We need a walk-behind glazing robot with a vacuum lifter, for glaziers who set heavy panes with one operator. They take a pane from a rack, or flat from low trestles, carry it indoors and set it upright or overhead. We'd build about 150 a year as a specialist maker and sell through dealers, who also do the service, so wear parts must be ordinary and easy to reach. It's a premium machine: safety and fine control come before the last saving.

It must carry 575 kg close in, and 275 kg at full reach, overhead and off to either side. Full reach means the pane at least 1.2 m ahead of the machine's front; overhead means 3.2 m up. It has to turn a pane from portrait to landscape. For the last bit in the opening I want at least 60 mm sideways and 150 mm up without moving the machine. It must pass a 900 mm doorway; the outer parts of the pane carrier may come off for that. Complete, it stays under 1,450 kg for the trailer, and anything taken off to save weight must be under 25 kg a piece.

It works indoors, so no exhaust, and it charges overnight from a normal 230 V socket. Empty, it should keep up with a walker at 5 km/h. Floors can be 1.5° out of level. If the power dies on a 10 % ramp with a full pane on, it has to stay put, and the pane too. The lifter should meet EN 13155 for building sites. Tell me plainly if any of this can't be met.

---

## What 575 kg at arm's length asks

The pane weighs 575 × 9.81 = 5.64 kN. Three cases size the machine:

- Full pane, telescope in, boom level. The cup faces stand 903 mm ahead of the front axle: 575 × 0.903 = 519 kg·m of tipping moment.
- 275 kg at full reach, 1,663 mm ahead of the axle: 457 kg·m, with the head also further out.
- 275 kg swung to the side, which twists the boom by about 1.2 kNm.

## Balance without legs

Two driven front wheels carry the pane, which hangs ahead of them. A steered twin wheel sits 915 mm behind them. Behind that hang 25 steel plates of 18.8 kg, 470 kg in all, centred 1,102 mm behind the axle: 518 kg·m. They cancel the full pane; the rest of the machine is the margin.

| Choice | Taken | Alternative | Why it loses |
|---|---|---|---|
| Stability | ballast | outrigger legs | must be lifted before every move with a pane |
| Telescope | moving sleeve outside a fixed tube | moving tube inside | a tube that slides 760 mm into another has no free outside for the tilt cylinder's lugs |
| Tilt | cylinder, rocker and link, 123° | rotary actuator | our 640 Nm rotation unit weighs 7.7 kg; 3.8 kNm at that ratio is about 46 kg at the tip |
| Tilt range | 123° plus the boom's -20° to 58° | 180° from one cylinder on a crank | no lever left at the ends |

With the boom level the cups can face straight down; with it fully up, straight up.

## Boom and sliding pads

The fixed tube is 120 × 60 × 8. With the full pane it sees about 12 kNm where its root packers end: 12.2 kNm / 69 cm³ = 177 MPa, half the yield of S355. The packers' welds end there, so their fatigue life still has to be worked out. The sleeve is 140 × 80 × 5.

At full reach the loaded pads are only about 235 mm apart. About 5.3 kNm / 0.235 m puts 23 kN on the rear one and about 27 kN on the front one, so 12 and 8 mm straps back the sleeve's walls there. Spigots, holes and a heel hold the acetal pads against drag, and no screw head lies under a sliding face.

## Force on each axis

Needs include estimated head and boom masses, and a friction of 0.1.

| Axis | Needs | Gets |
|---|---|---|
| Travel | 1,875 kg × 9.81 × 3 % drag × 0.21 m = 116 Nm on the level; 502 Nm up a 10 % ramp | 228 Nm rated, 630 peak |
| Boom lift, level | about 13 kNm | 45.1 kN × 0.481 m = 21.7 kNm |
| Telescope | about 9 kN | 19 kN in, 21.6 kN out |
| Tilt | 5.64 kN × 0.602 m + head = 3.8 kNm, tipped 22° down; about 3.6 near the top | 4.4 kNm or more, 3.8 in the last 5° up |
| Side shift | about 3 kN | 9.3 kN |
| Fine lift | about 8 kN | 15.2 kN |
| Rotation, pane 100 mm off centre | 564 Nm | 640 Nm |

Steering and the head's ±90° swing are done by hand, with index pins. Load-holding valves keep every hydraulic axis still without power.

## Holding the glass

Four 350 mm cups seal on 338 mm. At 0.75 bar and a friction of 0.45 each holds 0.0897 m² × 75 kPa × 0.45 = 3.03 kN in shear. Four hold 12.1 kN, 2.1 times the pane. The friction is assumed and leaves only 7 % over twice the pane, so it must be measured on these cups, dry and wet; a lower one means larger cups or a lower rating. Two circuits feed diagonal pairs, each with its own pump, tank and check valve; one alone still holds 6.05 kN.

The rotation passes from spindle to cross through two 10 mm dowels, 68 mm apart. At the actuator's 700 Nm peak each takes 10.3 kN, or 131 MPa in shear. Their holes are reamed through both pieces together, so the two stay a marked pair.

## Pieces and how they are made

At 150 a year few pieces would repay a casting pattern or press tool. Cut plate, sawn tube and turned rings are welded, and the bores that must line up are finished afterwards.

| Pieces | Material | Process | What it asks of the shape |
|---|---|---|---|
| Chassis, post, boom root, link and yoke plates | S355 | laser or plasma, welded | relief holes, slots with 0.4 mm play |
| Boom tube, sleeve, cross arms | S355 | sawn box section | stock sections |
| Bosses, rings, hub | S355 | turned, bored after welding | room for a boring bar |
| Ballast plates | S235, zinc | laser | one outline for all 25 |
| Wear pads | acetal | cut from sheet or turned | flat, faced to fit |
| Pins, spindle | 42CrMo4 | turned; pins hardened and ground | plain diameters |
| Tilt and link shafts | 42CrMo4 | chromed bar, sawn | no shoulders |
| Hood | ASA | vacuum formed from 5 mm sheet | 3° draft, open underneath |
| Logic board | FR4 | etched, placed | flat, 1.6 mm thick |

Bought: drive axle with motor and brake, wheels, cylinders, rotary actuator, power pack, pumps, valves, batteries, cups, tiller head, pendant, sensors, bearings and bushes.

## A monitor that knows the load chart

A pressure sensor, two angle sensors, a reach sensor and a swing switch tell the logic board what hangs where. It allows 575 kg only with the telescope in, the head straight and the boom under 35°. Elsewhere it allows 275 kg, swung only with the boom under 20°. The tail is narrow, so high work needs the steering locked straight.

## Hoses past seven moving joints

Hoses climb the outside of the left post plate and pass the boom pin in a slack bow. They follow an energy chain of 75 mm bend radius to a valve block on the sleeve, so only short hoses serve the head. The vacuum hoses reach the cups through the hollow spindle.

## Building and servicing

1. Weld, bore and coat the frames; ream the star and spindle together.
2. Screw the steering unit under the deck, hang the ballast, and fit the axle and wheels.
3. Fit the power pack, batteries and electrics.
4. Press the nose pads into the boom, slide the sleeve over them, fit the sleeve's own pads, and pin the boom to the post.
5. Add the linkage, head, cross and cups, and last the hood and the pendant.

The hood comes off with four screws, a plug and two push-in fittings. The rear pads come out from behind screwed covers, the top two once the telescope cylinder is unpinned.

## Check against the brief

- **575 kg close in, 275 kg elsewhere:** within the load chart, every powered axis but the tilt clearly has the force. At its top end the tilt gives 3.8 kNm against an estimated 3.6, so 575 kg isn't shown there until the head is weighed and that sum redone; at any tilt it also hangs on the cups' friction, still to be measured. Forward tipping factors are estimated at 1.48 and 1.39 with the pane upright, and at about 1.41 and 1.35 with it tipped 22° down, 44 mm further out; to be tested.
- **Reach 1.2 m:** met, 1.41 m from the bumper's caps.
- **Height 3.2 m:** met, 3.6 m with the cups up.
- **Upright, overhead:** met on a level floor; of the 68° of upward tilt, upright takes 55° with the boom lowest, and overhead 67° with it highest. On a floor that falls 1.5° forward, overhead ends 0.5° short, so the boom or the tilt needs that much more travel. **Flat from low trestles:** met only up to 275 kg, with the telescope out. A heavier pane needs the telescope in, which puts its centre at most about 320 mm ahead of the bumper. A large one must then lie above the hood, at about 0.8 m. Full reach with 575 kg, 300 more than now, would take another 300 × 1.663 / 1.102 = 453 kg of ballast and break the 1,450 kg limit: can panes over 275 kg always come from a rack?
- **Portrait to landscape:** met, 180°.
- **Fine moves:** met, 75 mm sideways and 190 mm up.
- **900 mm doorway:** met at 808 mm over the tyres, with the cross arms unbolted.
- **1,450 kg:** met, 1,300 kg. **25 kg a piece:** met, 18.8 kg.
- **5 km/h:** met, 5.9 empty; 2 with a pane.
- **Holding on a 10 % ramp:** met for the machine, as the brake's 512 Nm / 0.21 m holds 13 %. Once the pumps stop, the pane hangs on two 1-litre vacuum tanks behind check valves; how long they hold is to be tested. Driving up that ramp with a full pane takes 502 Nm. A 1,500 W motor on a 200 A controller would peak at 500 and never start; the 2,000 W motor gets 240 A and peaks at 630. The 128 Nm left over give 128 / 0.21 / 1,875 = 0.3 m/s² to start with, to be tested.
- **1.5° floor:** the lift stops above 2°; the least tipping angle in any allowed case is estimated at 6°. To be tested, also turning on the spot with 575 kg.
- **EN 13155 on sites:** missed above about 300 kg. Each circuit must hold twice the load, and 6.05 kN / 2 is 308 kg. Heavier panes must be strapped to the cross. The machine must come with rated straps and with anchors for them on the cross, to be sized for 575 kg; they add weight where the tilt has little in hand, so it must be tested with a full pane strapped on. How the straps run has to be worked out first: one that goes from the cross over the top edge, down the front and back under the bottom edge holds an upright pane only by friction, because a sinking pane frees as much strap above as it takes up below.
- **No exhaust:** met, it runs on batteries. **Overnight charge:** 150 Ah / 15 A = 10 hours, plus the final phase; to be tested.
- **Dealer service:** partly met. Bearings and most bushes are standard and the rear pads at the sides are easy to reach, but the top two need the telescope cylinder unpinned, and the six nose pads need the sleeve drawn off the boom. The star and spindle can only be replaced as a pair. Openings in the sleeve would cut the faces that the nose pads run on: is it acceptable that dealers draw it off to change them?
- **One operator:** not shown; the hand forces to steer and to swing the head have to be worked out.
- **Cost:** not costed.

Weak spots still open: tilt has only about 5 % in hand at its top end; if the weighed head uses that up, its cylinder needs a larger bore. A pane at the side must ride above or ahead of the front wheel, because the tyre stands 404 mm out and the cups 385: does any job need one set low beside the wheel?

Another: if power fails while driving forward down a ramp with a full pane, the brake may lift the tail, so the operator should back down. The load monitor enforces this: a third angle sensor, on the shelf over the batteries, reads the chassis's pitch, and with a pane on, forward travel stops from 2° downhill, just above what a floor may have. The brake slows the machine by 512 / 0.21 / 1,875 = 1.30 m/s², less the slope's pull. From 2 km/h that takes 0.6 s at 2°, against 1.7 s down a 10 % ramp. How far the tail can lift in 0.6 s still has to be worked out. Starting backwards at the drive's full peak would pull the tail up as hard, at (630 - 116) / 0.21 / 1,875 = 1.31 m/s², so the controller holds every start to 0.9 m/s², as it does its stops. Whether the tail stays down at that belongs in the same sum.

The model below still lacks the straps with their anchors, and the last 0.5° overhead. They hold up its release, and so do the open sums for the tail, the tilt, the boom's welds and the hand forces, and the friction test on the cups.

design.py (build123d, millimetres) builds the pieces and their assembly, and ends with product, the parts list, where each made piece names the folder of its shop programs. Its other words: bodies: what moves as one, the first standing still; joins: how the copies of a body hold; joints: a tree, each at 0 in the pose drawn; stops: copies that meet at the end of a range; loops: pins that close a linkage; rolls: how it runs on the floor; springs: their two ends; cables: drawn only; order: each copy with the way it comes from, and how far; show: about six seconds of the product at work; along: threaded on before the wire is fixed; carries: the load of its use; yearly: how many are made in a year; spec: the ratings, loads, sizes and flows of such a product; drives: what moves each axis; tools: tool points with their payload; tolerances: datums, sizes and fits that matter, by piece. Part 1 of 5:

FILE: design.py
"""Walk-behind glazing robot with a four-cup vacuum lifter. Millimetres and degrees; x forward, the origin under the front axle."""

import functools
import math
from bisect import bisect

from build123d import *


# Stock and fits
PLATE, WEB, SHEET, TUBE_CORNER = 12, 8, 3, 6
SLOT_PLAY = 0.4  # round a tab or boss that is welded into a cut opening
PIN_PLAY = 0.03  # off a pin
CUP_GRIP = 0.045  # off the seat of a bearing cup
BUSH_PLAY = 0.05  # over size in a bought bush or cylinder eye
END_PLAY = 1  # beside a boss or eye
CHAMFER, SHAFT_LEAD = 0.8, 0.4
SHOULDER_R = 1  # the largest fillet that a rolling bearing's ring clears
FIXTURE_D = 6.6  # holes that hold a large plate on the mill
KEEPER, PIN_FLAT = (12, 36, 6), 5  # a welded bar beside the flat on a pin's head keeps the pin from turning
TAPPED_DEEP = {8: 20, 10: 25, 12: 26}
CLEAR = {3: 3.4, 4: 4.5, 5: 5.5, 6: 6.6, 8: 9, 10: 11, 12: 13.5, 16: 17.5}

# Chassis
HALF_WIDTH = 240
SILL_IN = HALF_WIDTH - PLATE
RAIL_IN = SILL_IN - PLATE
TAIL_X, BULKHEAD_X, BULKHEAD_THICK = -1274, -937, 15
WEIGHT_FRONT = BULKHEAD_X - BULKHEAD_THICK
SILL_SLOPE, SILL_TOP, SILL_DEPTH, SILL_END = 5, 351, 98, 212
BOX_TOP, RAIL_TOP = 615, 420
DECK_Z, DECK_THICK, CROSS_X = 277, 20, -640
DECK_TOP = DECK_Z + DECK_THICK
TRAY_Z, TRAY_THICK, TRAY_END = 226, 20, -110
TRAY_TOP = TRAY_Z + TRAY_THICK
NOSE_X = 224
BUMPER_HALF, BUMPER_HIGH, BUMPER_THICK, BUMPER_Z, BUMPER_SWEEP, BUMPER_SCREW_Y = 380, 76, 10, 231, 5, 190
WEIGHTS, WEIGHT_TOP, LOCK_Z, LOCK_M, LOCK_ROD = 25, 776, 660, 12, (345, 30)  # the box and the rod take plates that are rolled 0.5 over size
WEIGHT_FOOT = DECK_TOP + 8  # the plates hang on the box's rim and fill it
BOX_SCREW = (-1006, 580)  # a blanking screw in each side of the box
POST_IN, POST_REAR, POST_FRONT, POST_FOOT, POST_WEB_TOP = 55, -850, -755, 270, 1040
POST_OUT = POST_IN + PLATE
POST_PIN_D, POST_RING_D = 40, 56
LASHING_AT, LASHING_SIZE = (-784, 872), (44, 60, 10)

# Hood: x, height of the crease, height of the shoulder, depth of the centre channel; the crease arches over the front wheels
HOOD_ROWS = [(-990, 615, 780, 22), (-680, 615, 778, 22), (-500, 602, 744, 22), (-300, 558, 674, 16), (-130, 486, 593, 11), (-55, 445, 549, 9),
             (20, 450, 502, 8), (100, 424, 445, 6), (165, 368, 384, 4), (200, 316, 332, 3), (244, 204, 220, 3)]
HOOD_WALL = 2.9  # what forming leaves of a 5 mm sheet
HOOD_DRAFT, HOOD_WIDEST_Z, HOOD_LEAN, HOOD_CROWN, HOOD_SEAM = 3, 270, 20, 6, 0.5
HOOD_CHANNEL, HOOD_SLOT, HOOD_SLOT_END, HOOD_SLOT_R = 62, 144, -480, 50
HOOD_LIFT = 26  # takes its nose over the bumper
LANDING_WIDE, LANDING_RADIUS = 72, 4
HOOD_SCREWS = [(BULKHEAD_X + LANDING_WIDE / 2, 560), (-300, 442)]
PANEL_X, PANEL_Z, PANEL_SIZE, PANEL_THICK = -775, 696, (165, 112), 2
GAUGES, SWITCH_AT = [(-48, 26), (-48, -26)], (30, 0)
PANEL_SCREWS = [(x, y) for x in (-75, 75) for y in (-48, 48)]
HOOD_SCREW_HOLE, PANEL_HOLE = 7, 23  # the first lets the hood grow in the sun
INLET_Z, INLET_THREAD, LEAD_HOLE, LEAD_AT = 950, 22, 25, (28, 620)  # the charger's mains inlet is in the post's back, and its lead leaves by the front

# Wheels and drive axle
TYRE_R, FLANGE_Y, TREAD_BLOCKS = 210, 320, 44
STUD_PCD, SPIGOT_D, SADDLE_PITCH = 98, 58, 95  # the axle maker's wheel flange and saddle
SADDLE_Y, SADDLE_Z = 192, 245
REAR_R, REAR_IN, REAR_WIDE = 130, 72, 90
REAR_AXLE_D, REAR_AXLE_MIDDLE = 35, 44

# Steering and tiller
STEER_X = -915  # the kingpin stands right over the rear axle, so that at full lock both wheels stay on the middle line
HOUSING_Z, HOUSING_HIGH, HOUSING_D = 200, 130, 90
HOUSING_FLANGE, HOUSING_SCREWS = (124, 116), [(x, y) for x in (-46, 46) for y in (-42, 42)]
HOUSING_ARCH = (112, 105)  # in the bulkhead
STEER_BEARING, KINGPIN_SPIGOT, KINGPIN_COLLAR = (45, 75, 20), 50, 56  # ISO 355 32009
CROWN_Z, CROWN_THICK, CROWN_LONG, FORK_IN = 160, 20, 110, 54
COLUMN_D, COLUMN_FOOT, COLUMN_BOLTS, BRACKET_Z = 35, 346, (362, 386), 756
ARM_Z = 812
LOCK_PLATE_HOLE, STEER_INDEX_R, STEER_INDEX_ANGLE = 52, 50, 215  # an index pin on the tiller arm locks the wheels straight
TILLER_HINGE, TILLER_LEAN, TILLER_DROP = (-1125, 872), 32, 55
TILLER_SECTION, TILLER_HEEL, TILLER_LOWER, TILLER_UPPER, TILLER_KINK = (40, 50, 3), 28, 160, 100, 26
TILLER_BOSS_D, TILLER_PIVOT_HOLE, NECK_SCREW = 24, 12.2, 22
CHEEK_IN, STOP_BAR_D, STOP_BAR_AT = 24.5, 12, 40
FRICTION_WASHER, FRICTION_GAP = 3, 2.5  # rubber, squeezed by a sixth
PENDANT_AT, PENDANT_LEAN, PENDANT_SIZE = (-786, 945), 49, (190, 100, 35)

# Boom: places are (along, up) from the boom pin
PIVOT, BOOM_ANGLE, BOOM_RANGE = (-930, 1270), 35, (-20, 58)
BOOM_V, BOOM_SECTION, BOOM_REAR, BOOM_END, ROOT_RAKE = 92, (60, 120, 8), -85, 1232, 22
ROOT_IN = BOOM_SECTION[0] / 2 + PLATE
ROOT_OUT = ROOT_IN + PLATE
SLEEVE_SECTION, SLEEVE_REAR, SLEEVE_END = (80, 140, 5), 820, 1872
NOSE_RAKE = 30  # both tubes end on a slant, so that the top pad reaches forward over the tilt boss
SLEEVE_TOP, SLEEVE_BOTTOM = BOOM_V + SLEEVE_SECTION[1] / 2, BOOM_V - SLEEVE_SECTION[1] / 2
BOOM_CORNER, SLEEVE_CORNER, BOOM_END_THICK = 12, 10, 5
TELESCOPE_RANGE = (-650, 110)
PAD_SIZE, PAD_CORNER = (80, 36, 4.9), 6  # pads are faced to suit each pair of tubes, run greased, and take shims behind them as they wear
NOSE_SIDE_PADS, SIDE_PAD = [(1145, -30), (1180, 30)], (110, 96)  # the side pads reach to the corners, and take the twist of a swung pane
NOSE_PADS_U, PAD_SPIGOT, SPIGOT_PITCH, SPIGOT_GRIP = (1224, 1140), (16, 7), 40, 0.06  # top, bottom
REAR_PAD_U, PAD_PITCH, PAD_HOLE, PAD_PLAY = 895, 50, 36, 0.2  # the rear pads stand in holes in the walls
REAR_PAD_THICK = PAD_SIZE[2] + SLEEVE_SECTION[2]
COVER_SIZE, COVER_SCREWS = (120, 56, 5), [(x, y) for x in (-50, 50) for y in (-16, 16)]
MOUTH_PAD_U = 846  # its heel stands in a half-round notch in the end of the bottom wall
PAD_KEEPER, PAD_KEEPER_U, PAD_KEEPER_SCREWS = (-7, 15, 42), MOUTH_PAD_U - 25, [(0, -11), (0, 11)]
STRAP_WIDE, MOUTH_STRAP, TOP_STRAP = 70, (PAD_KEEPER_U + PAD_KEEPER[0], 960), (1020, 1400)  # they back the sleeve's walls where the pads press with 27 kN
REACH_SENSOR_U, REACH_SENSOR_PITCH, ANGLE_SENSOR_U, ANGLE_SENSOR_PITCH = 100, 76, 50, 24
CLAMP_SIZE, CLAMP_BORE, CLAMP_RISE = (30, 86, 69), 50, 36  # DIN 3015 group 6, drawn as one piece without its two screws
POST_CLAMP, ROOT_CLAMP, ROOT_CLAMP_ANGLE, SLEEVE_CLAMP = (-802, 1010), (96, 70), 60, (1170, BOOM_V)  # all on the left, outside the sweep of the root plates
# The energy chain lies on the far side, with its bend forward: the upper run is fast to the boom and the lower to the sleeve
CHAIN_OUTSIDE, CHAIN_INSIDE, CHAIN_R, CHAIN_PITCH = (54, 35), (38, 25), 75, 46
CHAIN_Y, CHAIN_BEND, CHAIN_ENDS = 111, 1330, (880, 1215)
CHAIN_FOOT, CHAIN_END, CHAIN_END_U, CHAIN_SCREWS = 56, (60, 50, 6), 970, [(0, -11), (0, 11)]
CARRIER_LONG, CARRIER_SECTION, CARRIER_BLOCK, CARRIER_SCREWS, CARRIER_ACCESS = 1000, (64, 36), (74, 30), (12, 62), 16
CARRIER_WEB = BOOM_V + CHAIN_R + CHAIN_OUTSIDE[1] / 2 + 0.5 + CHAIN_END[2]
CARRIER_IN, CARRIER_SCREW_V = CHAIN_Y - CARRIER_SECTION[0] / 2, CARRIER_WEB - CARRIER_SECTION[1] / 2
COLLAR_LONG, COLLAR_HIGH, COLLAR_THICK = 205, 118, 6  # its screws end 1 short of the pads that slide over them
COLLAR_SCREWS = [(850 + 72 * i - 0.4 * z, z) for i in range(3) for z in (-44, 0, 44) if z or i == 2]
LUG_IN = 18
LIFT_FOOT = (-684, 214)
LEVER_PIN, TELE_FOOT, TELE_EYE = (467, -116), (-30, 207), (1655, 207)
TILT_FOOT, ROCKER_PIN, KNEE_PIN, TILT_PIN = (896, -24), (1728, 192), (1717, -104), (1925, 85)
TILT_RANGE = (-55, 68)
LINK_IN, BOSS_D, BOSS_BORE, BOSS_HALF = 29, 74, 60, 61
TIP_CHEEK_R, TIP_FLOOR_LONG = 50, 95  # a floor boxes in the cheeks against the twist of a swung pane
HEAD_VALVE_U, HEAD_VALVE_DROP, HEAD_VALVE_SCREWS, HEAD_VALVE_LONG, HEAD_VALVE_SEAT = 1420, -42, (-28, 28), 120, 36

# Cylinders: bore, barrel, gland, rod, pin, eye, barrel length
LIFT_CYLINDER = (55, 65, 78, 35, 30, 56, 724)
TELE_CYLINDER = (50, 60, 66, 35, 25, 44, 990)
TILT_CYLINDER = (50, 60, 64, 30, 25, 44, 565)
PISTON, GLAND = 35, 36
# From the foot pin to the valve, and to the start of the rigid pipe
LIFT_PORTS, TELE_PORTS, TILT_PORTS = (170, 494), (130, 130), (330, 330)

# Head: places are (forward, up) from the tilt pin
ARC_R, ARC_BAND, ARC_IN, ARC_PIN_ANGLE, ARC_PITCH, ARC_SPAN, ARC_WINDOW = 300, 84, 140, 206, 17.4, 83, (68, 48)
ARC_THICK = 20
ARC_OUT = ARC_IN + ARC_THICK
ARC_X, ARC_Z = -ARC_R * math.cos(math.radians(ARC_PIN_ANGLE)), -ARC_R * math.sin(math.radians(ARC_PIN_ANGLE))
LINK_PIN, SHIFT_AT, SHIFT_STROKE = (122, -214), (200, -234), 75
SHAFT_D, CRADLE_D, CRADLE_BORE, CRADLE_HALF, LEVER_THICK = 40, 55, 44, 82, 15
CRADLE_IN = BOSS_HALF + END_PLAY
SWING_X, YOKE_HALF, YOKE_WIDE, TENON, SWING_GAP = 210, 304, 80, 70, 4
GATE_HALF = YOKE_HALF - SWING_GAP - PLATE
GATE_BUSH_FLANGE, GATE_SHIM, SHIFT_SHIM = (42, 2), 1.9, 2  # packs of DIN 988 rings, picked to suit each pair of weldments
GATE_SIDE, GATE_DEEP, GATE_FLANGE, GATE_THICK, GATE_R = 130, 60, 24, 4, 92
INDEX_R, INDEX_ANGLE, INDEX_D, INDEX_THREAD, INDEX_LIFT, STOP_R, STOP_D, STOP_PLAY = 70, 22.5, 16, 24, 16, 38, 16, 0.3
INDEX_HOLE, INDEX_COIL, INDEX_LEAD = INDEX_D + 0.6, 36, (24, 0, 30)
SWITCH_BOX_Y, SWITCH_BOX_PITCH, HEAD_SENSOR_Y = 92, 58, -100
SWITCH_NOSE_Y, SWITCH_NOSE_D, SWITCH_GAP = 110, 12, 2  # the gate's ear lies under the nose only while the head is straight
GUIDE_D, GUIDE_Y, RUNNER_D, RUNNER_LONG = 30, 80, 46, 56
HUB_Z, FINE_STROKE, FINE_AT = 202, 190, (146, 32)
FINE_RANGE = (ARC_Z - HUB_Z - FINE_STROKE / 2, ARC_Z - HUB_Z + FINE_STROKE / 2)
CARRIAGE_X, CARRIAGE_SIZE, LUG_THICK = SWING_X + RUNNER_D / 2, (200, 280), 20
HUB_X, HUB_D, HUB_LONG = CARRIAGE_X + PLATE, 90, 167
GUSSET_DEEP = (12, 50, 86)  # at the foot, under the lug, and beside the hub
HUB_BEARING, HUB_SEAL = (45, 75, 20), 8  # ISO 355 32009
ACTUATOR_THICK, ACTUATOR_SCREWS = 65, [(y, z) for y in (-28, 28) for z in (-62, 62)]
ACTUATOR_PORT, PORT_PITCH, PORT_WINDOW = 94, 28, (58, 30)
SPINDLE_END_D, SPINDLE_BORE, KEY = 35, 16, (10, 8, 50)  # two DIN 6885 keys

# Cup cross: distances are forward from the tilt pin
STAR_X, STAR_THICK, STAR_R, STAR_PCD, STAR_SPIGOT, FLANGE_THICK = 430, 30, 150, 68, 25, 16
STAR_DOWEL_D = 10  # ISO 2338 m6, in H7 holes that are reamed through star and flange together
CROSS_TURN, ARM_SECTION, ARM_START, ARM_LONG, ARM_BOLTS = 40, (40, 40, 4), 56, 560, (85, 130)
ARM_X = STAR_X + STAR_THICK + ARM_SECTION[2] - ARM_SECTION[1] / 2
HOLDER_SECTION, HOLDER_LONG, HOLDER_R = (50, 50, 4), 70, (320, 320, 470, 470)
HOLDER_X = ARM_X + 1
CUP_GUIDE_D, CUP_GUIDE_LONG, STEM_D, CUP_SPRING, CUP_TRAVEL = 36, 60, 20, (30, 3, 40), 15
GUIDE_BUSH, GUIDE_BUSH_FLANGE = (23, 20), (30, 1.5)  # ISO 3547, at both ends of a guide
CUP_OFFSET, CUP_GUIDE_X = (HOLDER_SECTION[0] + CUP_GUIDE_D) / 2, HOLDER_X - HOLDER_SECTION[1] / 2
CUP_D, CUP_DEEP, CUP_PCD, CUP_PORT, STEM_FLANGE = 350, 28, 44, 105, 10
CUP_RIBS = (50, 65, 80, 95, 115, 130)
CUP_X = CUP_GUIDE_X + CUP_GUIDE_LONG + CUP_SPRING[2] + STEM_FLANGE

# Under the hood
BATTERY, BATTERY_Y = (485, 170, 240), 127
BATTERY_X = CROSS_X + PLATE + BATTERY[0] / 2
SHELF_Z, SHELF_THICK, SHELF_END, TIE_RODS = TRAY_TOP + BATTERY[2], WEB, -235, (-485, -255)
SHELF_NOTCH = (-515, -45)  # open to the rear and the left, so that the shelf comes off with every hose in place
SHELF_TOP = SHELF_Z + SHELF_THICK
PITCH_SENSOR_X = -286  # on the shelf's middle line, where its screws end between the batteries
FOOT = 4
# Units on the shelf: x, y, and the pitch of their two screws along x
SHELF_UNITS = {"Control box": (-505, -130, 216), "Traction controller": (-315, -135, 130), "Alarm": (-465, 150, 76),
               "Charger": (-318, 130, 136), "Fuse box": (-380, 0, 130)}
PACK_AT, PACK_PITCH = (-805, 143), 214
VALVES_AT, VALVES_PITCH = (-365, 0), 170  # on the tray, between the batteries
PUMPS_AT, PUMP_PITCH = [(-812, -108), (-812, -178)], 196
PLUG_AT, PLUG_PITCH = (-26, 620), 28
EARTH_AT, BOND_AT, SHELF_BOND = (-785, 730), (-820, 730), (-500, 195)  # the first two are on the left post plate
TANKS_AT, TANK_LONG = [(-150, 452), (-150, 550)], 215
CONTACTORS_AT, CONTACTOR_PITCH = [(-802, 590), (-802, 670)], 62
BOX_SIZE, BOARD_SIZE, BOARD_THICK, BOARD_Z = (196, 132, 52), (160, 100), 1.6, 12
BOARD_HOLES = [(x, y) for x in (-75, 0, 75) for y in (-45, 45)]
LID_SCREWS = [(x, y) for x in (-90, 90) for y in (-58, 58)]
BOX_GLANDS, GLAND_Z, SOCKET_Y = range(-70, 71, 20), 38, 20


# Geometry that several pieces share

def tan(degrees):
    return math.tan(math.radians(degrees))


def polar(r, degrees, about=(0, 0)):
    return (about[0] + r * math.cos(math.radians(degrees)), about[1] + r * math.sin(math.radians(degrees)))


def bearing_of(a, b):
    return math.degrees(math.atan2(b[1] - a[1], b[0] - a[0]))


def swung(point, degrees, about=(0, 0)):
    """A point that is given from `about`, turned round it."""
    return polar(math.hypot(*point), bearing_of((0, 0), point) + degrees, about)


def ring_of(pcd, count, first=45):
    return [polar(pcd / 2, first + 360 * k / count) for k in range(count)]


def feet(x, y, pitch):
    return [(x - pitch / 2, y), (x + pitch / 2, y)]


def sill_top(x):
    return SILL_TOP - (x - BULKHEAD_X) * tan(SILL_SLOPE)


def hood_side(z):
    return HALF_WIDTH - (z - HOOD_WIDEST_Z) * tan(HOOD_DRAFT)


def hood_shoulder(z):
    return hood_side(BOX_TOP) - (z - BOX_TOP) * tan(HOOD_LEAN)


def lift_span(boom_angle):
    return math.dist(LIFT_FOOT, swung(LEVER_PIN, boom_angle, PIVOT))


def tilt_span(tilt):
    """Length of the tilt cylinder, from the four-bar of rocker, link and cradle."""
    rocker, link = math.dist(ROCKER_PIN, KNEE_PIN), math.dist(KNEE_PIN, LINK_END)
    crank = swung(LINK_PIN, tilt - BOOM_ANGLE, TILT_PIN)
    reach = math.dist(ROCKER_PIN, crank)
    behind = math.degrees(math.acos((rocker**2 + reach**2 - link**2) / (2 * rocker * reach)))
    return math.dist(TILT_FOOT, polar(rocker, bearing_of(ROCKER_PIN, crank) - behind, ROCKER_PIN))


LINK_END = swung(LINK_PIN, -BOOM_ANGLE, TILT_PIN)
INDEX_AT = polar(INDEX_R, INDEX_ANGLE)
STEER_INDEX_AT = polar(STEER_INDEX_R, STEER_INDEX_ANGLE)
STAR_SCREWS, STAR_DOWELS = ring_of(STAR_PCD, 4, 22.5), ring_of(STAR_PCD, 2, 67.5)
LEVER_AT = swung(LEVER_PIN, BOOM_ANGLE, PIVOT)
HEAD_AT = swung(TILT_PIN, BOOM_ANGLE, PIVOT)
# Pin to pin: closed, as drawn, open
LIFT_SPANS = (math.floor(lift_span(BOOM_RANGE[0])), lift_span(BOOM_ANGLE), math.ceil(lift_span(BOOM_RANGE[1])))
TILT_SPANS = (math.floor(tilt_span(TILT_RANGE[0])), tilt_span(0), math.ceil(tilt_span(TILT_RANGE[1])))
TELE_SPANS = tuple(TELE_EYE[0] - TELE_FOOT[0] + out for out in (TELESCOPE_RANGE[0], 0, TELESCOPE_RANGE[1]))
STOP_BARS = [swung((side * (TILLER_SECTION[1] + STOP_BAR_D) / 2, STOP_BAR_AT), lean, TILLER_HINGE)
             for side, lean in ((1, TILLER_LEAN), (-1, TILLER_LEAN + TILLER_DROP))]

# Frames
WORLD = Location()
BOOM = Pos(PIVOT[0], 0, PIVOT[1]) * Rot(0, -BOOM_ANGLE, 0)
TUBES = BOOM * Pos(0, 0, BOOM_V)
HEAD = Pos(HEAD_AT[0], 0, HEAD_AT[1])
HUB = HEAD * Pos(0, 0, HUB_Z) * Plane.YZ.location
CROSS = HUB * Rot(0, 0, CROSS_TURN)
ARMS = [CROSS * Rot(0, 0, 90 * k) for k in range(4)]
HOLDERS = [arm * Pos(r, 0, 0) * Rot(0, 0, 180 * k) for k, (arm, r) in enumerate(zip(ARMS, HOLDER_R))]
STEMS = [holder * Pos(0, CUP_OFFSET, 0) for holder in HOLDERS]
HOOD = Pos(BULKHEAD_X + 1, 0, sill_top(BULKHEAD_X + 1) + HOOD_SEAM) * Rot(0, SILL_SLOPE, 0)
PANEL = Pos(PANEL_X, -hood_shoulder(PANEL_Z), PANEL_Z) * Rot(90 - HOOD_LEAN, 0, 0)
INLET = Pos(POST_REAR, 0, INLET_Z) * Rot(0, -90, 0)
PENDANT = Pos(PENDANT_AT[0], -POST_OUT, PENDANT_AT[1]) * Rot(0, -PENDANT_LEAN, 0)
TILLER = Pos(TILLER_HINGE[0], 0, TILLER_HINGE[1]) * Rot(0, -90 - TILLER_LEAN, 0)
TILLER_NECK = TILLER * Pos(TILLER_LOWER, 0, 0) * Rot(0, TILLER_KINK, 0)
TILLER_HEAD = TILLER_NECK * Pos(TILLER_UPPER, 0, 0) * Rot(0, 90, 0)
FLIP = Rot(180, 0, 0)


def facing(side, y, at=(0, 0), frame=WORLD):
    """On the right (-1) or left (1) side, y from the middle at (x, z), with the piece's z pointing outward."""
    return frame * Pos(at[0], side * y, at[1]) * Rot(-90 * side, 0, 0)


def outward(y, at=(0, 0), frame=WORLD):
    return [facing(side, y, at, frame) for side in (-1, 1)]


def twin(inside, thick=PLATE, frame=WORLD):
    """A right and a left plate, both drawn as seen from the right."""
    return [frame * Pos(0, y, 0) * Rot(90, 0, 0) for y in (-inside, inside + thick)]


def across(x, frame=WORLD):
    """A plate that is drawn in (y, z) and grows forward from x."""
    return frame * Plane.YZ.offset(x).location


def aimed(a, b, frame=WORLD):
    """At a, with the piece's x pointing to b."""
    return frame * Pos(a[0], 0, a[1]) * Rot(0, -bearing_of(a, b), 0)


def on_hood(side, x, z, depth=0):
    return Pos(x, side * hood_side(z), z) * Rot(-side * (90 - HOOD_DRAFT), 0, 0) * Pos(0, 0, -depth)


def four_walls(section, u, gap):
    """On the right, left, top and bottom of a boom tube, gap off its outside, with the piece's z pointing outward."""
    return [TUBES * Pos(u, 0, 0) * Rot(turn, 0, 0) * Pos(0, 0, section[k] / 2 + gap) for turn, k in ((90, 0), (-90, 0), (0, 1), (180, 1))]


# Sketches

def belt(*corners):
    """The face inside a line drawn anticlockwise round corners (x, y, r): a lobe, a hollow if r < 0, a sharp corner without r."""
    corners = [(Vector(*c[:2]), c[2] if len(c) > 2 else 0) for c in corners]
    runs = []
    for (a, ra), (b, rb) in zip(corners, corners[1:] + corners[:1]):
        out = (b - a).normalized().rotate(Axis.Z, -math.degrees(math.acos((ra - rb) / (b - a).length)))
        runs.append((a + out * ra, b + out * rb))
    edges = []
    for (a, b), (c, _) in zip(runs, runs[1:] + runs[:1]):
        edges.append(Edge.make_line(a, b))
        if (c - b).length > 1e-6:
            edges.append(Edge.make_tangent_arc(b, b - a, c))
    return Face(Wire(edges))


def mirrored(*half):
    """Corners up the right half of an outline, and down the left."""
    return [*half, *((-c[0], *c[1:]) for c in reversed(half))]


def strip(path, thick, radius):
    """The section of a bent sheet whose middle follows the path."""
    points = [Vector(*p) for p in path]
    ways = [(b - a).normalized() for a, b in zip(points, points[1:])]
    right, left = [], []
    for p, a, b in zip(points[1:], ways, ways[1:]):
        centre = p + (b - a).normalized() * ((radius + thick / 2) / math.cos(math.radians(a.get_angle(b) / 2)))
        turns_left = a.cross(b).Z > 0
        right.append((centre.X, centre.Y, radius + thick if turns_left else -radius))
        left.append((centre.X, centre.Y, -radius if turns_left else radius + thick))
    start, end = ([tuple(p + way.rotate(Axis.Z, turn) * (thick / 2))[:2] for turn in (-90, 90)] for p, way in ((points[0], ways[0]), (points[-1], ways[-1])))
    return belt(start[0], *right, *end, *reversed(left), start[1])


def holes(d, *places):
    with Locations(*places):
        Circle(d / 2, mode=Mode.SUBTRACT)


def window(x0, y0, x1, y1, mode=Mode.SUBTRACT):
    with Locations(((x0 + x1) / 2, (y0 + y1) / 2)):
        Rectangle(abs(x1 - x0), abs(y1 - y0), mode=mode)


def half_section(*points):
    """A face of (radius, z) corners, to revolve about z."""
    return Face(Wire.make_polygon([(r, 0, z) for r, z in points]))


BASE = (Align.CENTER, Align.CENTER, Align.MIN)


def rod(d, z0, z1, *places, mode=Mode.ADD):
    """Cylinders along z."""
    with Locations(*[(x, y, min(z0, z1)) for x, y in places or [(0, 0)]]):
        Cylinder(d / 2, abs(z1 - z0), align=BASE, mode=mode)


def bore(d, z0, z1, *places):
    rod(d, z0, z1, *places, mode=Mode.SUBTRACT)


def bar_x(d, x0, x1, y=0, z=0, mode=Mode.ADD):
    with Locations(((x0 + x1) / 2, y, z)):
        Cylinder(d / 2, abs(x1 - x0), rotation=(0, 90, 0), mode=mode)


def bar_y(d, y0, y1, x=0, z=0, mode=Mode.ADD):
    with Locations((x, (y0 + y1) / 2, z)):
        Cylinder(d / 2, abs(y1 - y0), rotation=(90, 0, 0), mode=mode)


def block(x0, x1, y0, y1, z0, z1, mode=Mode.ADD):
    with Locations(((x0 + x1) / 2, (y0 + y1) / 2, (z0 + z1) / 2)):
        Box(abs(x1 - x0), abs(y1 - y0), abs(z1 - z0), mode=mode)


def drilled(d, depth, *places):
    """Blind holes with the drill's point, down from each place."""
    with Locations(*places):
        add(Solid.revolve(half_section((0, 0), (d / 2, 0), (d / 2, -depth), (0, -depth - 0.3 * d)), 360, Axis.Z), mode=Mode.SUBTRACT)


def countersunk(m, *places, sunk=0):
    """Through holes for ISO 10642 screws, down from each place."""
    with Locations(*places):
        CounterSinkHole(CLEAR[m] / 2, 1.12 * m + sunk, counter_sink_angle=90)


# Families of pieces

def collar(outside, inside, length, edge=CHAMFER):
    """A turned ring along z, with its four edges broken."""
    with BuildPart() as p:
        rod(outside, 0, length)
        bore(inside, 0, length)
        if edge:
            chamfer(p.edges().filter_by(GeomType.CIRCLE), edge)
    return p.part


def box_tube(section, corner, start, end, rake=(0, 0)):
    """A box section along x; each end is raked so that its top leans forward by that angle."""
    w, h, wall = section
    with BuildPart() as p:
        with BuildSketch(Plane.YZ.offset(start - h)):
            RectangleRounded(w, h, corner)
            RectangleRounded(w - 2 * wall, h - 2 * wall, corner - wall, mode=Mode.SUBTRACT)
        extrude(amount=end - start + 2 * h)
        split(bisect_by=Plane((start, 0, 0), z_dir=(1, 0, -tan(rake[0]))))
        split(bisect_by=Plane((end, 0, 0), z_dir=(-1, 0, tan(rake[1]))))
    return p.part


def cap_size(d):
    """Diameter, thickness and screw of the cap on a pin or shaft."""
    return (42, 6, 8) if d <= 30 else (56, 8, 10)


def pin(d, grip):
    """A headed pin, from its tapped tip at z = 0, with a flat for its keeper."""
    head, _, m = cap_size(d)
    r = (d - PIN_PLAY) / 2
    with BuildPart() as p:
        revolve(half_section((0, 0), (r - 1, 0), (r, 1), (r, grip), (head / 2, grip), (head / 2, grip + 4), (head / 2 - 1, grip + 5), (0, grip + 5)), Axis.Z)
        block(head / 2 - PIN_FLAT, head, -head, head, grip, grip + 5, Mode.SUBTRACT)
        drilled(m, TAPPED_DEEP[m], FLIP)
    return p.part


def cap(d):
    outside, thick, m = cap_size(d)
    with BuildPart() as p:
        rod(outside, 0, thick)
        chamfer(p.edges().sort_by(Axis.Z)[-1], 1)
        countersunk(m, (0, 0, thick))
    return p.part


def shaft(d, length, ends=2):
    """Bar that is sold ground and chromed, tapped M10."""
    with BuildPart() as p:
        rod(d, 0, length)
        chamfer(p.edges().filter_by(GeomType.CIRCLE), SHAFT_LEAD)
        drilled(10, TAPPED_DEEP[10], *[FLIP, Pos(0, 0, length)][:ends])
    return p.part


BUSH_GRIP = 0.04  # ISO 3547 wrapped bushes are over size for an H7 bore


def bush(inside, outside, length, flange=None):
    with BuildPart() as p:
        rod(outside + BUSH_GRIP, -length, 0)
        if flange:
            rod(flange[0], 0, flange[1])
        Hole((inside + BUSH_PLAY) / 2)
    return p.part


def taper_ring(size, inner):
    """The cone with its rollers, or the cup, of a tapered roller bearing; the cone's back face is at z = 0."""
    d, outside, wide = size
    large, small = outside / 2 - 2, outside / 2 - 6
    with BuildPart() as p:
        if inner:
            revolve(half_section((d / 2, SHOULDER_R), (d / 2 + SHOULDER_R, 0), (large - 0.04, 0), (small - 0.04, wide), (d / 2, wide)), Axis.Z)
        else:
            revolve(half_section((large, 0), (outside / 2, 0), (outside / 2, wide), (small, wide)), Axis.Z)
    return p.part


def rims(part, r, *heights):
    """The circular edges of that radius at those heights."""
    return [e for e in part.edges().filter_by(GeomType.CIRCLE) if abs(e.radius - r) < 0.01 and any(abs(e.arc_center.Z - z) < 0.01 for z in heights)]


def lock_nut(d, outside, thick):
    """DIN 981 slotted nut."""
    with BuildPart() as p:
        rod(outside, 0, thick)
        bore(d, 0, thick)
        with PolarLocations(outside / 2, 4):
            Box(5, 6, thick, align=BASE, mode=Mode.SUBTRACT)
    return p.part


ACROSS_FLATS = {4: 7, 5: 8, 8: 13, 10: 16, 12: 18, 16: 24}
NUT_HIGH = {4: 3.2, 5: 4.7, 8: 6.8, 10: 8.4, 12: 10.8, 16: 14.8}


def hexagon(flats, z0, z1, mode=Mode.ADD):
    extrude(Face(Wire.make_polygon([(*polar(flats / math.sqrt(3), 60 * k), z0) for k in range(6)])), amount=z1 - z0, dir=(0, 0, 1), mode=mode)


def screw(kind, m, length):
    """ISO 4762 "cap", ISO 7380 "button", ISO 10642 "sunk" or ISO 4017 "hex"."""
    with BuildPart() as p:
        rod(m, -length, 0)
        if kind == "cap":
            rod({3: 5.5, 4: 7, 5: 8.5, 6: 10, 8: 13, 10: 16, 12: 18, 16: 24}[m], 0, m)
        elif kind == "button":
            r = {4: 3.8, 5: 4.75, 6: 5.25, 8: 7}[m]
            revolve(half_section((0, 0), (r, 0), (r, 0.1 * m), (0.8 * r, 0.35 * m), (0.45 * r, 0.55 * m), (0, 0.55 * m)), Axis.Z)
        elif kind == "sunk":
            revolve(half_section((0, 0), (1.12 * m, 0), (0, -1.12 * m)), Axis.Z)
        elif kind == "hex":
            hexagon(ACROSS_FLATS[m], 0, 0.64 * m)
        if kind != "hex":
            top = {"cap": m, "button": 0.55 * m}.get(kind, 0)
            hexagon((0.8 if kind == "cap" else 0.55) * m, top - 0.4 * m, top, Mode.SUBTRACT)
    return p.part


def stud_bar(m, length):
    with BuildPart() as p:
        rod(m, -length, 0)
    return p.part


def dowel(d, length):
    with BuildPart() as p:
        rod(d, 0, length)
        chamfer(p.edges().filter_by(GeomType.CIRCLE), 1)
    return p.part


def nut(m, locking=False, high=None):
    high = high or NUT_HIGH[m]
    with BuildPart() as p:
        hexagon(ACROSS_FLATS[m], 0, high)
        if locking:
            rod(0.9 * ACROSS_FLATS[m], high, high + max(0.3 * m, 1.8))
        Hole(m / 2)
    return p.part


# Pins, caps and shafts

def make_post_pin():
    return pin(POST_PIN_D, 2 * POST_OUT)


def make_lever_pin():
    return pin(30, 2 * ROOT_OUT)


def make_root_pin():
    return pin(25, 2 * ROOT_OUT)


def make_lug_pin():
    return pin(25, 2 * (LUG_IN + PLATE))


def make_keeper():
    with BuildPart() as p:
        Box(*KEEPER, align=BASE)
    return p.part


def make_small_cap():
    return cap(25)


def make_large_cap():
    return cap(SHAFT_D)


def make_bumper_cap():
    return cap(SHAFT_D)


def make_tilt_shaft():
    return shaft(SHAFT_D, 2 * ARC_OUT)


def make_link_shaft():
    return shaft(SHAFT_D, 2 * ARC_IN)


def make_guide_rod():
    return shaft(GUIDE_D, 2 * GATE_HALF + PLATE, 1)


# Chassis

def axle_notch():
    with Locations((0, SADDLE_Z - 100)):
        SlotOverall(200, 70, rotation=90, mode=Mode.SUBTRACT)


def make_side_plate():
    with BuildPart() as p:
        with BuildSketch():
            add(belt((TAIL_X, sill_top(TAIL_X) - SILL_DEPTH), (SILL_END, sill_top(SILL_END) - SILL_DEPTH), (SILL_END, sill_top(SILL_END)),
                     (BULKHEAD_X, SILL_TOP), (BULKHEAD_X, BOX_TOP), (TAIL_X, BOX_TOP)))
            axle_notch()
            holes(8, BOX_SCREW)
        extrude(amount=PLATE)
    return p.part


def make_rail():
    lower = SILL_DEPTH - 10
    with BuildPart() as p:
        with BuildSketch():
            add(belt((BULKHEAD_X, sill_top(BULKHEAD_X) - lower), (NOSE_X, sill_top(NOSE_X) - lower), (NOSE_X, 240), (180, 240), (140, 310),
                     (50, 370), (-150, RAIL_TOP), (BULKHEAD_X, RAIL_TOP)))
            axle_notch()
        extrude(amount=PLATE)
    return p.part


def make_tail_plate():
    with BuildPart() as p:
        with BuildSketch():
            window(-SILL_IN, DECK_Z, SILL_IN, BOX_TOP, Mode.ADD)
        extrude(amount=WEB)
    return p.part


def make_bulkhead():
    top = HOOD_ROWS[0][2]
    with BuildPart() as p:
        with BuildSketch():
            add(belt(*mirrored((SILL_IN, DECK_TOP), (SILL_IN, BOX_TOP), (hood_shoulder(top) - 16, top - 25, 25))))
            with Locations((0, DECK_TOP)):
                RectangleRounded(HOUSING_ARCH[0], 2 * HOUSING_ARCH[1], 20, mode=Mode.SUBTRACT)
            window(-POST_OUT - 1, BRACKET_Z, POST_OUT + 1, top)
            holes(LOCK_M, (0, LOCK_Z))
            holes(12, *TANKS_AT)
        extrude(amount=BULKHEAD_THICK)
    return p.part


def make_deck():
    with BuildPart() as p:
        with BuildSketch():
            window(TAIL_X + WEB, -SILL_IN, BULKHEAD_X, SILL_IN, Mode.ADD)
            window(BULKHEAD_X, -RAIL_IN, CROSS_X, RAIL_IN, Mode.ADD)
            window(POST_REAR, -POST_OUT, CROSS_X, POST_OUT)
            holes(8, *((x, side * y) for x, y in ((POST_REAR, POST_OUT), (BULKHEAD_X, RAIL_IN)) for side in (-1, 1)))
            holes(HOUSING_D + 2, (STEER_X, 0))
            holes(8, *feet(*PACK_AT, PACK_PITCH))
            holes(5, *(foot for at in PUMPS_AT for foot in feet(*at, PUMP_PITCH)))
        extrude(amount=DECK_THICK)
        countersunk(10, *((STEER_X + x, y, DECK_THICK) for x, y in HOUSING_SCREWS))
    return p.part


def make_cross_plate():
    with BuildPart() as p:
        with BuildSketch():
            window(-RAIL_IN, TRAY_Z, RAIL_IN, RAIL_TOP, Mode.ADD)
            with Locations((0, RAIL_TOP)):
                RectangleRounded(2 * POST_IN + 2, 2 * (RAIL_TOP - TRAY_Z - 24), 20, mode=Mode.SUBTRACT)
        extrude(amount=PLATE)
    return p.part


def make_tray():
    with BuildPart() as p:
        with BuildSketch():
            window(CROSS_X + PLATE, -RAIL_IN, TRAY_END, RAIL_IN, Mode.ADD)
            holes(10, *((x, 0) for x in TIE_RODS))
            holes(8, *feet(*VALVES_AT, VALVES_PITCH))
        extrude(amount=TRAY_THICK)
    return p.part


def make_axle_pad():
    with BuildPart() as p:
        with BuildSketch():
            Rectangle(SADDLE_PITCH + 45, 2 * (RAIL_IN - SADDLE_Y))
            holes(12, *feet(0, 0, SADDLE_PITCH))
        extrude(amount=PLATE)
    return p.part


def make_nose_plate():
    with BuildPart() as p:
        with BuildSketch():
            window(-SILL_IN, 162, SILL_IN, 247, Mode.ADD)
            holes(10, (-BUMPER_SCREW_Y, BUMPER_Z), (BUMPER_SCREW_Y, BUMPER_Z))
        extrude(amount=PLATE)
    return p.part


BUMPER_BEND = SILL_IN + 4
BUMPER_PATH = [(-(BUMPER_HALF - BUMPER_BEND) * tan(BUMPER_SWEEP) * end, side * (BUMPER_HALF if end else BUMPER_BEND))
               for side, end in ((-1, 1), (-1, 0), (1, 0), (1, 1))]
BUMPER_RADIUS = 16


def make_bumper():
    with BuildPart() as p:
        extrude(strip(BUMPER_PATH, BUMPER_THICK, BUMPER_RADIUS), amount=BUMPER_HIGH, dir=(0, 0, 1))
        for y in (-BUMPER_SCREW_Y, BUMPER_SCREW_Y):
            bar_x(CLEAR[10], -BUMPER_THICK, BUMPER_THICK, y, BUMPER_HIGH / 2, Mode.SUBTRACT)
    return p.part


def make_post_plate():
    with BuildPart() as p:
        with BuildSketch():
            add(belt((POST_REAR, POST_FOOT), (LIFT_FOOT[0] - 60, POST_FOOT - 20, -20), (*LIFT_FOOT, 42), (CROSS_X, TRAY_Z), (CROSS_X, 330),
                     (POST_FRONT + 100, 490, -100), (POST_FRONT - 120, 1070, 120), (-915, 1130, 125), (*PIVOT, 48), (POST_REAR - 120, 1020, -120)))
            holes(POST_RING_D + SLOT_PLAY, PIVOT, LIFT_FOOT)
            holes(5, EARTH_AT, BOND_AT, *(foot for at in CONTACTORS_AT for foot in feet(*at, CONTACTOR_PITCH)))
        extrude(amount=PLATE)
    return p.part


def make_post_ring():
    """Its welds are dressed flush."""
    return collar(POST_RING_D, POST_PIN_D, PLATE, 0.5)


def make_post_back():
    with BuildPart() as p:
        with BuildSketch():
            window(-POST_IN, POST_FOOT, POST_IN, POST_WEB_TOP - 20, Mode.ADD)
            holes(INLET_THREAD, (0, INLET_Z))
        extrude(amount=WEB)
    return p.part


def make_post_front():
    with BuildPart() as p:
        with BuildSketch():
            window(-POST_IN, POST_FOOT, POST_IN, POST_WEB_TOP, Mode.ADD)
            with Locations((0, POST_WEB_TOP)):
                RectangleRounded(2 * ROOT_IN - 4, 120, 12)
            holes(5, *feet(*PLUG_AT, PLUG_PITCH))
            holes(LEAD_HOLE, LEAD_AT)
        extrude(amount=WEB)
    return p.part


def make_lashing_ring():
    """It hangs from its saddle, and the two are drawn as one piece"""
    wide, long, bar = LASHING_SIZE
    with BuildPart() as p:
        with BuildLine(Plane.XY.offset(bar / 2 + 2)) as loop:
            FilletPolyline(*mirrored(((wide - bar) / 2, 0), ((wide - bar) / 2, long - bar)), radius=bar, close=True)
        with BuildSketch(Plane(loop.line @ 0, z_dir=loop.line % 0)):
            Circle(bar / 2)
        sweep(path=loop.line)
        block(-10, 10, -12, 12, 0, bar + 7)
    return p.part


def make_column_bracket():
    """It is welded in on an aligning bar that stands in the deck; the column's tube and bush take what is left."""
    with BuildPart() as p:
        with BuildSketch():
            window(WEIGHT_FRONT, -POST_OUT, POST_REAR, POST_OUT, Mode.ADD)
            holes(40, (STEER_X, 0))
        extrude(amount=PLATE)
    return p.part


def make_lock_plate():
    """The steering's index pin finds its one hole with the wheels straight, and rides on the plate at any other angle."""
    post = POST_REAR - STEER_X
    with BuildPart() as p:
        with BuildSketch():
            add(belt((post, -POST_IN), (post, POST_IN), (0, 0, POST_OUT)))
            holes(LOCK_PLATE_HOLE, (0, 0))
            holes(INDEX_HOLE, STEER_INDEX_AT)
        extrude(amount=PLATE)
    return p.part


def make_steering_housing():
    seat, deep = STEER_BEARING[1] - CUP_GRIP, STEER_BEARING[2]
    with BuildPart() as p:
        add(collar(HOUSING_D, STEER_BEARING[1] - 10, HOUSING_HIGH))
        bore(seat, 0, deep)
        bore(seat, HOUSING_HIGH - deep, HOUSING_HIGH)
        chamfer([e for e in p.edges().filter_by(GeomType.CIRCLE) if abs(e.radius - seat / 2) < 0.01 and abs(e.arc_center.Z - HOUSING_HIGH / 2) > HOUSING_HIGH / 2 - 1], CHAMFER)
    return p.part


def make_housing_flange():
    with BuildPart() as p:
        with BuildSketch():
            RectangleRounded(*HOUSING_FLANGE, 16)
            holes(HOUSING_D + SLOT_PLAY, (0, 0))
            holes(10, *HOUSING_SCREWS)
        extrude(amount=PLATE)
    return p.part


def make_counterweight():
    with BuildPart() as p:
        with BuildSketch():
            add(belt(*mirrored((SILL_IN - 15, WEIGHT_FOOT + 10, 10), (SILL_IN - 2, BOX_TOP), (HALF_WIDTH, BOX_TOP), (HALF_WIDTH - 6, BOX_TOP + 12, 6),
                               (140, WEIGHT_TOP - 40, 40))))
            with Locations((0, HOUSING_Z + HOUSING_HIGH)):
                Rectangle(70, HOUSING_HIGH, align=(Align.CENTER, Align.MAX), mode=Mode.SUBTRACT)
                SlotOverall(70, 20, mode=Mode.SUBTRACT)
            holes(LOCK_M + 2, (0, LOCK_Z))
            with Locations((0, WEIGHT_TOP - 45)):
                SlotOverall(110, 30, mode=Mode.SUBTRACT)
        extrude(amount=PLATE)
    return p.part


# Hood

def hood_row(x):
    """Crease, shoulder and channel at x, on curves through the rows that never overshoot them."""
    rows = HOOD_ROWS
    k = min(max(bisect([r[0] for r in rows], x) - 1, 0), len(rows) - 2)
    rates = [[(v - u) / (b[0] - a[0]) for u, v in zip(a[1:], b[1:])] for a, b in zip(rows, rows[1:])]
    slopes = [rates[0], *([2 * p * q / (p + q) if p * q > 0 else 0 for p, q in zip(a, b)] for a, b in zip(rates, rates[1:])), rates[-1]]
    h = rows[k + 1][0] - rows[k][0]
    t = (x - rows[k][0]) / h
    return [(1 + 2 * t) * (1 - t) ** 2 * a + t * (1 - t) ** 2 * h * p + t * t * (3 - 2 * t) * b + t * t * (t - 1) * h * q
            for a, b, p, q in zip(rows[k][1:], rows[k + 1][1:], slopes[k], slopes[k + 1])]


def hood_corners(x):
    """The corners (y, z) of the hood's outside at x, up the left side and down the right."""
    crease, top, channel = hood_row(x)
    half = [(hood_side(60), 60), (hood_side(crease), crease), (hood_shoulder(max(top, 770)), top),
            (HOOD_CHANNEL, top + HOOD_CROWN), (HOOD_CHANNEL - 18, top + HOOD_CROWN - channel)]
    return [Vector(*c) for c in mirrored(*half)]

def hood_section(x, wall):
    """The outline at x of the outside, or of what lies a wall's thickness under it."""
    corners = hood_corners(x)
    drift = [b - a for a, b in zip(hood_corners(x - 0.5), hood_corners(x + 0.5))]
    inward = [(b - a).normalized().rotate(Axis.Z, 90) for a, b in zip(corners, corners[1:])]
    lobes = []
    for corner, rate, m, n, radius in zip(corners[1:], drift[1:], inward, inward[1:], (30, 30, 12, -12, -12, 12, 30, 30)):
        a, b = (wall * math.hypot(1, rate.dot(way)) for way in (m, n))
        radius -= (a + b) / 2
        a, b, skew = a + radius, b + radius, m.cross(n).Z
        lobes.append((corner.X + (a * n.Y - b * m.Y) / skew, corner.Y + (b * m.X - a * n.X) / skew, radius))
    foot = corners[0] + inward[0] * wall
    return HOOD.inverse() * across(x) * belt((foot.X, foot.Y), *lobes, (-foot.X, foot.Y))


@functools.cache
def hood_body(wall):
    first, last, count = HOOD_ROWS[0][0], HOOD_ROWS[-1][0], 30
    stations = [last - (last - first) * (k / count) ** 1.6 for k in range(count, -1, -1)]
    return Solid.make_loft([hood_section(x, wall).outer_wire() for x in stations])


HOOD_SLOT_X = (HOOD.inverse() * Pos(HOOD_SLOT_END, 0, hood_row(HOOD_SLOT_END)[1])).position.X
HOOD_HOLES = [(HOOD.inverse() * at, d) for at, d in [
    *((on_hood(side, *at), HOOD_SCREW_HOLE) for side in (-1, 1) for at in HOOD_SCREWS), *((PANEL * Pos(*at), CLEAR[4]) for at in PANEL_SCREWS),
    *((PANEL * Pos(*at), CLEAR[10]) for at in GAUGES), (PANEL * Pos(*SWITCH_AT), PANEL_HOLE)]]


def make_hood():
    with BuildPart() as p:
        add(hood_body(0))
        Box(1400, 600, 600, align=(Align.MIN, Align.CENTER, Align.MIN), mode=Mode.INTERSECT)
        add(hood_body(HOOD_WALL), mode=Mode.SUBTRACT)
        with BuildSketch(Plane.XY.offset(300)):
            RectangleRounded(2 * HOOD_SLOT_X, HOOD_SLOT, HOOD_SLOT_R)
        extrude(amount=300, mode=Mode.SUBTRACT)
        for at, d in HOOD_HOLES:
            with Locations(at):
                Cylinder(d / 2, 20, mode=Mode.SUBTRACT)
    return p.part


LANDING_INSET = (HOOD_WALL + SHEET / 2) / math.cos(math.radians(HOOD_DRAFT))
LANDING_PATH = [(hood_side(RAIL_TOP + 1) - LANDING_INSET, RAIL_TOP + 1), (hood_side(BOX_TOP - 12) - LANDING_INSET, BOX_TOP - 12),
                (hood_shoulder(771) - 10, 771), (HOOD_SLOT / 2 + 4, 774)]


def make_hood_landing():
    screw_z = HOOD_SCREWS[0][1]
    with BuildPart() as p:
        extrude(strip(LANDING_PATH, SHEET, LANDING_RADIUS), amount=LANDING_WIDE, dir=(0, 0, 1))
        with Locations(Pos(hood_side(screw_z), screw_z, LANDING_WIDE / 2) * Rot(0, 0, HOOD_DRAFT) * Rot(0, 90, 0)):
            Cylinder(CLEAR[5] / 2, 30, mode=Mode.SUBTRACT)
    return p.part


TAB_SIZE = (40, 2 * (HOOD_SCREWS[1][1] - RAIL_TOP) - 1, 6)


def make_hood_tab():
    with BuildPart() as p:
        with BuildSketch():
            RectangleRounded(*TAB_SIZE[:2], 3)
            holes(5, (0, 0))
        extrude(amount=TAB_SIZE[2])
    return p.part


def make_panel():
    with BuildPart() as p:
        with BuildSketch():
            RectangleRounded(*PANEL_SIZE, 6)
            holes(CLEAR[4], *PANEL_SCREWS)
            holes(CLEAR[10], *GAUGES)
            holes(PANEL_HOLE, SWITCH_AT)
        extrude(amount=PANEL_THICK)
    return p.part


def make_gauge():
    with BuildPart() as p:
        rod(44, 0, 12)
        chamfer(p.edges().sort_by(Axis.Z)[-1], 2)
        bore(36, 10, 12)
        block(-1, 1, -3, 15, 10, 11)
        rod(10, -22, 0)
    return p.part


def make_main_switch():
    with BuildPart() as p:
        rod(46, -32, 0)
        rod(22, 0, 20)
        rod(8, -44, -32, (-13, 0), (13, 0))
        bore(12, 4, 20)
        bore(16, 4, 8)
        block(-8, 8, -2, 2, 4, 20, Mode.SUBTRACT)
    return p.part


def make_switch_collar():
    return collar(72, 22, 6)


def make_switch_key():
    with BuildPart() as p:
        rod(12, 4, 22)
        bar_y(3, -7.5, 7.5, 0, 6)  # its bayonet pin
        with BuildSketch(Plane.XY.offset(21)):
            SlotOverall(52, 16, rotation=90)
        extrude(amount=16)
        fillet(p.edges().group_by(Axis.Z)[-1], 4)
    return p.part


def make_mains_inlet():
    with BuildPart() as p:
        rod(38, 0, 8)
        fillet(p.edges().sort_by(Axis.Z)[-1], 3)
        rod(INLET_THREAD, -WEB, 0)
        rod(19, -32, -WEB)
    return p.part


HOLDER_HALF = PENDANT_SIZE[0] / 2 + SHEET / 2 + 4
HOLDER_PATH = [(x, y - (PENDANT_SIZE[2] + SHEET) / 2) for x, y in ((-HOLDER_HALF, 26), (-HOLDER_HALF, 0), (HOLDER_HALF, 0), (HOLDER_HALF, 44))]
HOLDER_WIDE = PENDANT_SIZE[1] + 6


def make_pendant_holder():
    with BuildPart() as p:
        extrude(strip(HOLDER_PATH, SHEET, SHEET), amount=HOLDER_WIDE, dir=(0, 0, 1))
    return p.part


PENDANT_STOP_AT = (68, 24)


def make_pendant():
    """Paired keys for the axes, three for the speed, two for the vacuum, and four lamps."""
    long, wide, thick = PENDANT_SIZE
    with BuildPart() as p:
        Box(long, wide, thick)
        fillet(p.edges().filter_by(Axis.X), 8)
        with BuildSketch(Plane.XY.offset(thick / 2)):
            with Locations((-25, 0)):
                with GridLocations(30, 40, 4, 2):
                    RectangleRounded(20, 34, 3)
            with Locations((41, 0)):
                with GridLocations(1, 26, 1, 3):
                    RectangleRounded(12, 20, 3)
            with Locations((62, -22)):
                with GridLocations(1, 22, 1, 2):
                    Circle(7)
            with Locations((82, -20)):
                with GridLocations(1, 10, 1, 4):
                    Circle(2.5)
        extrude(amount=1)
        bore(22, thick / 2 - 20, thick / 2, PENDANT_STOP_AT)
        bore(28, thick / 2 - 20, thick / 2 - 16, PENDANT_STOP_AT)
    return p.part


def make_stop_button():
    with BuildPart() as p:
        rod(22, -20, 8)
        rod(28, -20, -16)  # the collar that keeps it in the pendant
        rod(32, 8, 18)
        fillet(p.edges().sort_by(Axis.Z)[-1], 4)
    return p.part


# Bought units under the hood

def foot_plate(pitch, wide, m):
    extrude(Face.make_rect(pitch + 2.6 * m, wide), amount=FOOT)
    bore(CLEAR[m], 0, FOOT, *feet(0, 0, pitch))


BATTERY_POLES, POLE_HIGH = [(BATTERY[0] / 2 - 45, y) for y in (-50, 50)], 16


def make_battery():
    with BuildPart() as p:
        Box(*BATTERY, align=BASE)
        fillet(p.edges().filter_by(Axis.Z), 8)
        rod(18, BATTERY[2], BATTERY[2] + POLE_HIGH, *BATTERY_POLES)
    return p.part


def make_shelf():
    rear, front, side, (x, y) = CROSS_X + PLATE + 12, SHELF_END - 10, RAIL_IN - 16, SHELF_NOTCH
    with BuildPart() as p:
        with BuildSketch():
            add(belt((rear, -side, 10), (front, -side, 10), (front, side, 10), (x + 10, side, 10), (x - 20, y + 20, -20), (rear, y - 10, 10)))
            holes(CLEAR[10], *((rod_x, 0) for rod_x in TIE_RODS))
            holes(5, SHELF_BOND, *((PITCH_SENSOR_X, end) for end, _ in feet(0, 0, ANGLE_SENSOR_PITCH)), *(foot for unit in SHELF_UNITS.values() for foot in feet(*unit)))
        extrude(amount=SHELF_THICK)
    return p.part


def make_power_pack():
    with BuildPart() as p:
        block(-92, 92, -68, 68, 0, 195)
        fillet(p.edges().filter_by(Axis.Z), 18)
        foot_plate(PACK_PITCH, 60, 8)
        block(-60, 60, -68, 50, 195, 240)
        rod(114, 240, 372, (0, -12))
        rod(34, 195, 220, (76, 20))
        bar_x(18, 60, 74, -40, 218)
        bar_x(18, 60, 74, -14, 218)
        bar_x(10, 50, 70, -24, 360)
        bar_x(10, 50, 70, 0, 360)
    return p.part


VALVE_BLOCK, VALVE_PORTS, VALVE_PORT_Y = (144, 70, 120), (24, 52, 80, 108), 18  # from below: lift, power pack, head, telescope


def make_valve_block():
    """The first coil works the flow valve, and each pair after it a 4/3 valve."""
    long, wide, high = VALVE_BLOCK
    with BuildPart() as p:
        Box(long, wide, high, align=BASE)
        foot_plate(VALVES_PITCH, 50, 8)
        rod(32, high, high + 50, (-54, 0))
        rod(32, high, high + 100, *((x, 0) for x in (-18, 18, 54)))
        for z in VALVE_PORTS:
            for y in (-VALVE_PORT_Y, VALVE_PORT_Y):
                bar_x(16, -long / 2 - 4, 0, y, z)
    return p.part


def make_alarm():
    with BuildPart() as p:
        rod(60, 0, 48)
        fillet(p.edges().sort_by(Axis.Z)[-1], 6)
        foot_plate(SHELF_UNITS["Alarm"][2], 20, 5)
        bore(4, 44, 48, (0, 0), *ring_of(24, 8))
    return p.part


def finned_case(name, wide, high):
    pitch = SHELF_UNITS[name][2]
    with BuildPart() as p:
        Box(pitch - 16, wide, high, align=BASE)
        fillet(p.edges().filter_by(Axis.Z), 6)
        with Locations((0, 0, high)):
            with GridLocations(1, 12, 1, int(wide / 12) - 1):
                Box(pitch - 40, 5, 12, mode=Mode.SUBTRACT)
        foot_plate(pitch, 50, 5)
    return p.part


def make_traction_controller():
    return finned_case("Traction controller", 110, 52)


def make_charger():
    return finned_case("Charger", 130, 58)


FUSE_PITCH = 22


def make_fuse_box():
    pitch = SHELF_UNITS["Fuse box"][2]
    with BuildPart() as p:
        Box(pitch - 16, 56, 36, align=BASE)
        fillet(p.edges().filter_by(Axis.Z), 4)
        with Locations((0, 0, 36)):
            with GridLocations(FUSE_PITCH, 1, 5, 1):
                Box(14, 36, 10, align=BASE)
        for low, high in ((-2, 0), (1, 2)):  # bus bars: one is switched, and one is on the battery
            block(low * FUSE_PITCH - 5, high * FUSE_PITCH + 5, -15, -5, 46, 48)
        foot_plate(pitch, 24, 5)
    return p.part


PLUG_SIZE = (55, 124, 25)


def make_hood_plug():
    """Both halves, mated."""
    with BuildPart() as p:
        Box(*PLUG_SIZE, align=BASE)
        fillet(p.edges().filter_by(Axis.Y), 3)
        bore(CLEAR[5], 0, PLUG_SIZE[2], *feet(0, 0, PLUG_PITCH))
        bore(10, PLUG_SIZE[2] - 3, PLUG_SIZE[2], *feet(0, 0, PLUG_PITCH))
    return p.part


def make_hose_clamp():
    """With a rubber insert round the bundle"""
    with BuildPart() as p:
        Box(*CLAMP_SIZE, align=BASE)
        fillet(p.edges().filter_by(Axis.X).group_by(Axis.Z)[-1], 6)
        bar_x(CLAMP_BORE, -CLAMP_SIZE[0], CLAMP_SIZE[0], 0, CLAMP_RISE, Mode.SUBTRACT)
    return p.part


CONTACTOR_STUDS = [(x, 38, 20) for x in (-12, 12)]


def make_contactor():
    with BuildPart() as p:
        Box(CONTACTOR_PITCH - 16, 50, 34, align=BASE)
        foot_plate(CONTACTOR_PITCH, 24, 5)
        for x, y, z in CONTACTOR_STUDS:
            bar_y(8, 0, y, x, z)
    return p.part


def make_vacuum_pump():
    with BuildPart() as p:
        foot_plate(PUMP_PITCH, 56, 5)
        block(20, 86, -31, 31, FOOT, 78)
        bar_x(60, -86, 20, 0, 36)
        rod(56, 78, 94, (53, 0))
        bar_x(10, 70, 94, 16, 86)
    return p.part


def make_vacuum_tank():
    with BuildPart() as p:
        rod(90, 0, TANK_LONG)
        fillet(p.edges().filter_by(GeomType.CIRCLE), 18)
        bore(84, 18, TANK_LONG - 18)
        rod(12, -14, 0)
        bore(14, TANK_LONG - 18, TANK_LONG)
    return p.part


def make_vacuum_valve():
    with BuildPart() as p:
        block(-24, 24, -20, 20, 0, 36)
        rod(14, -12, 0)
        rod(28, 36, 66, (-9, 0))
        bar_x(22, 24, 52, 0, 18)
        bar_x(10, -36, -24, 0, 18)
    return p.part
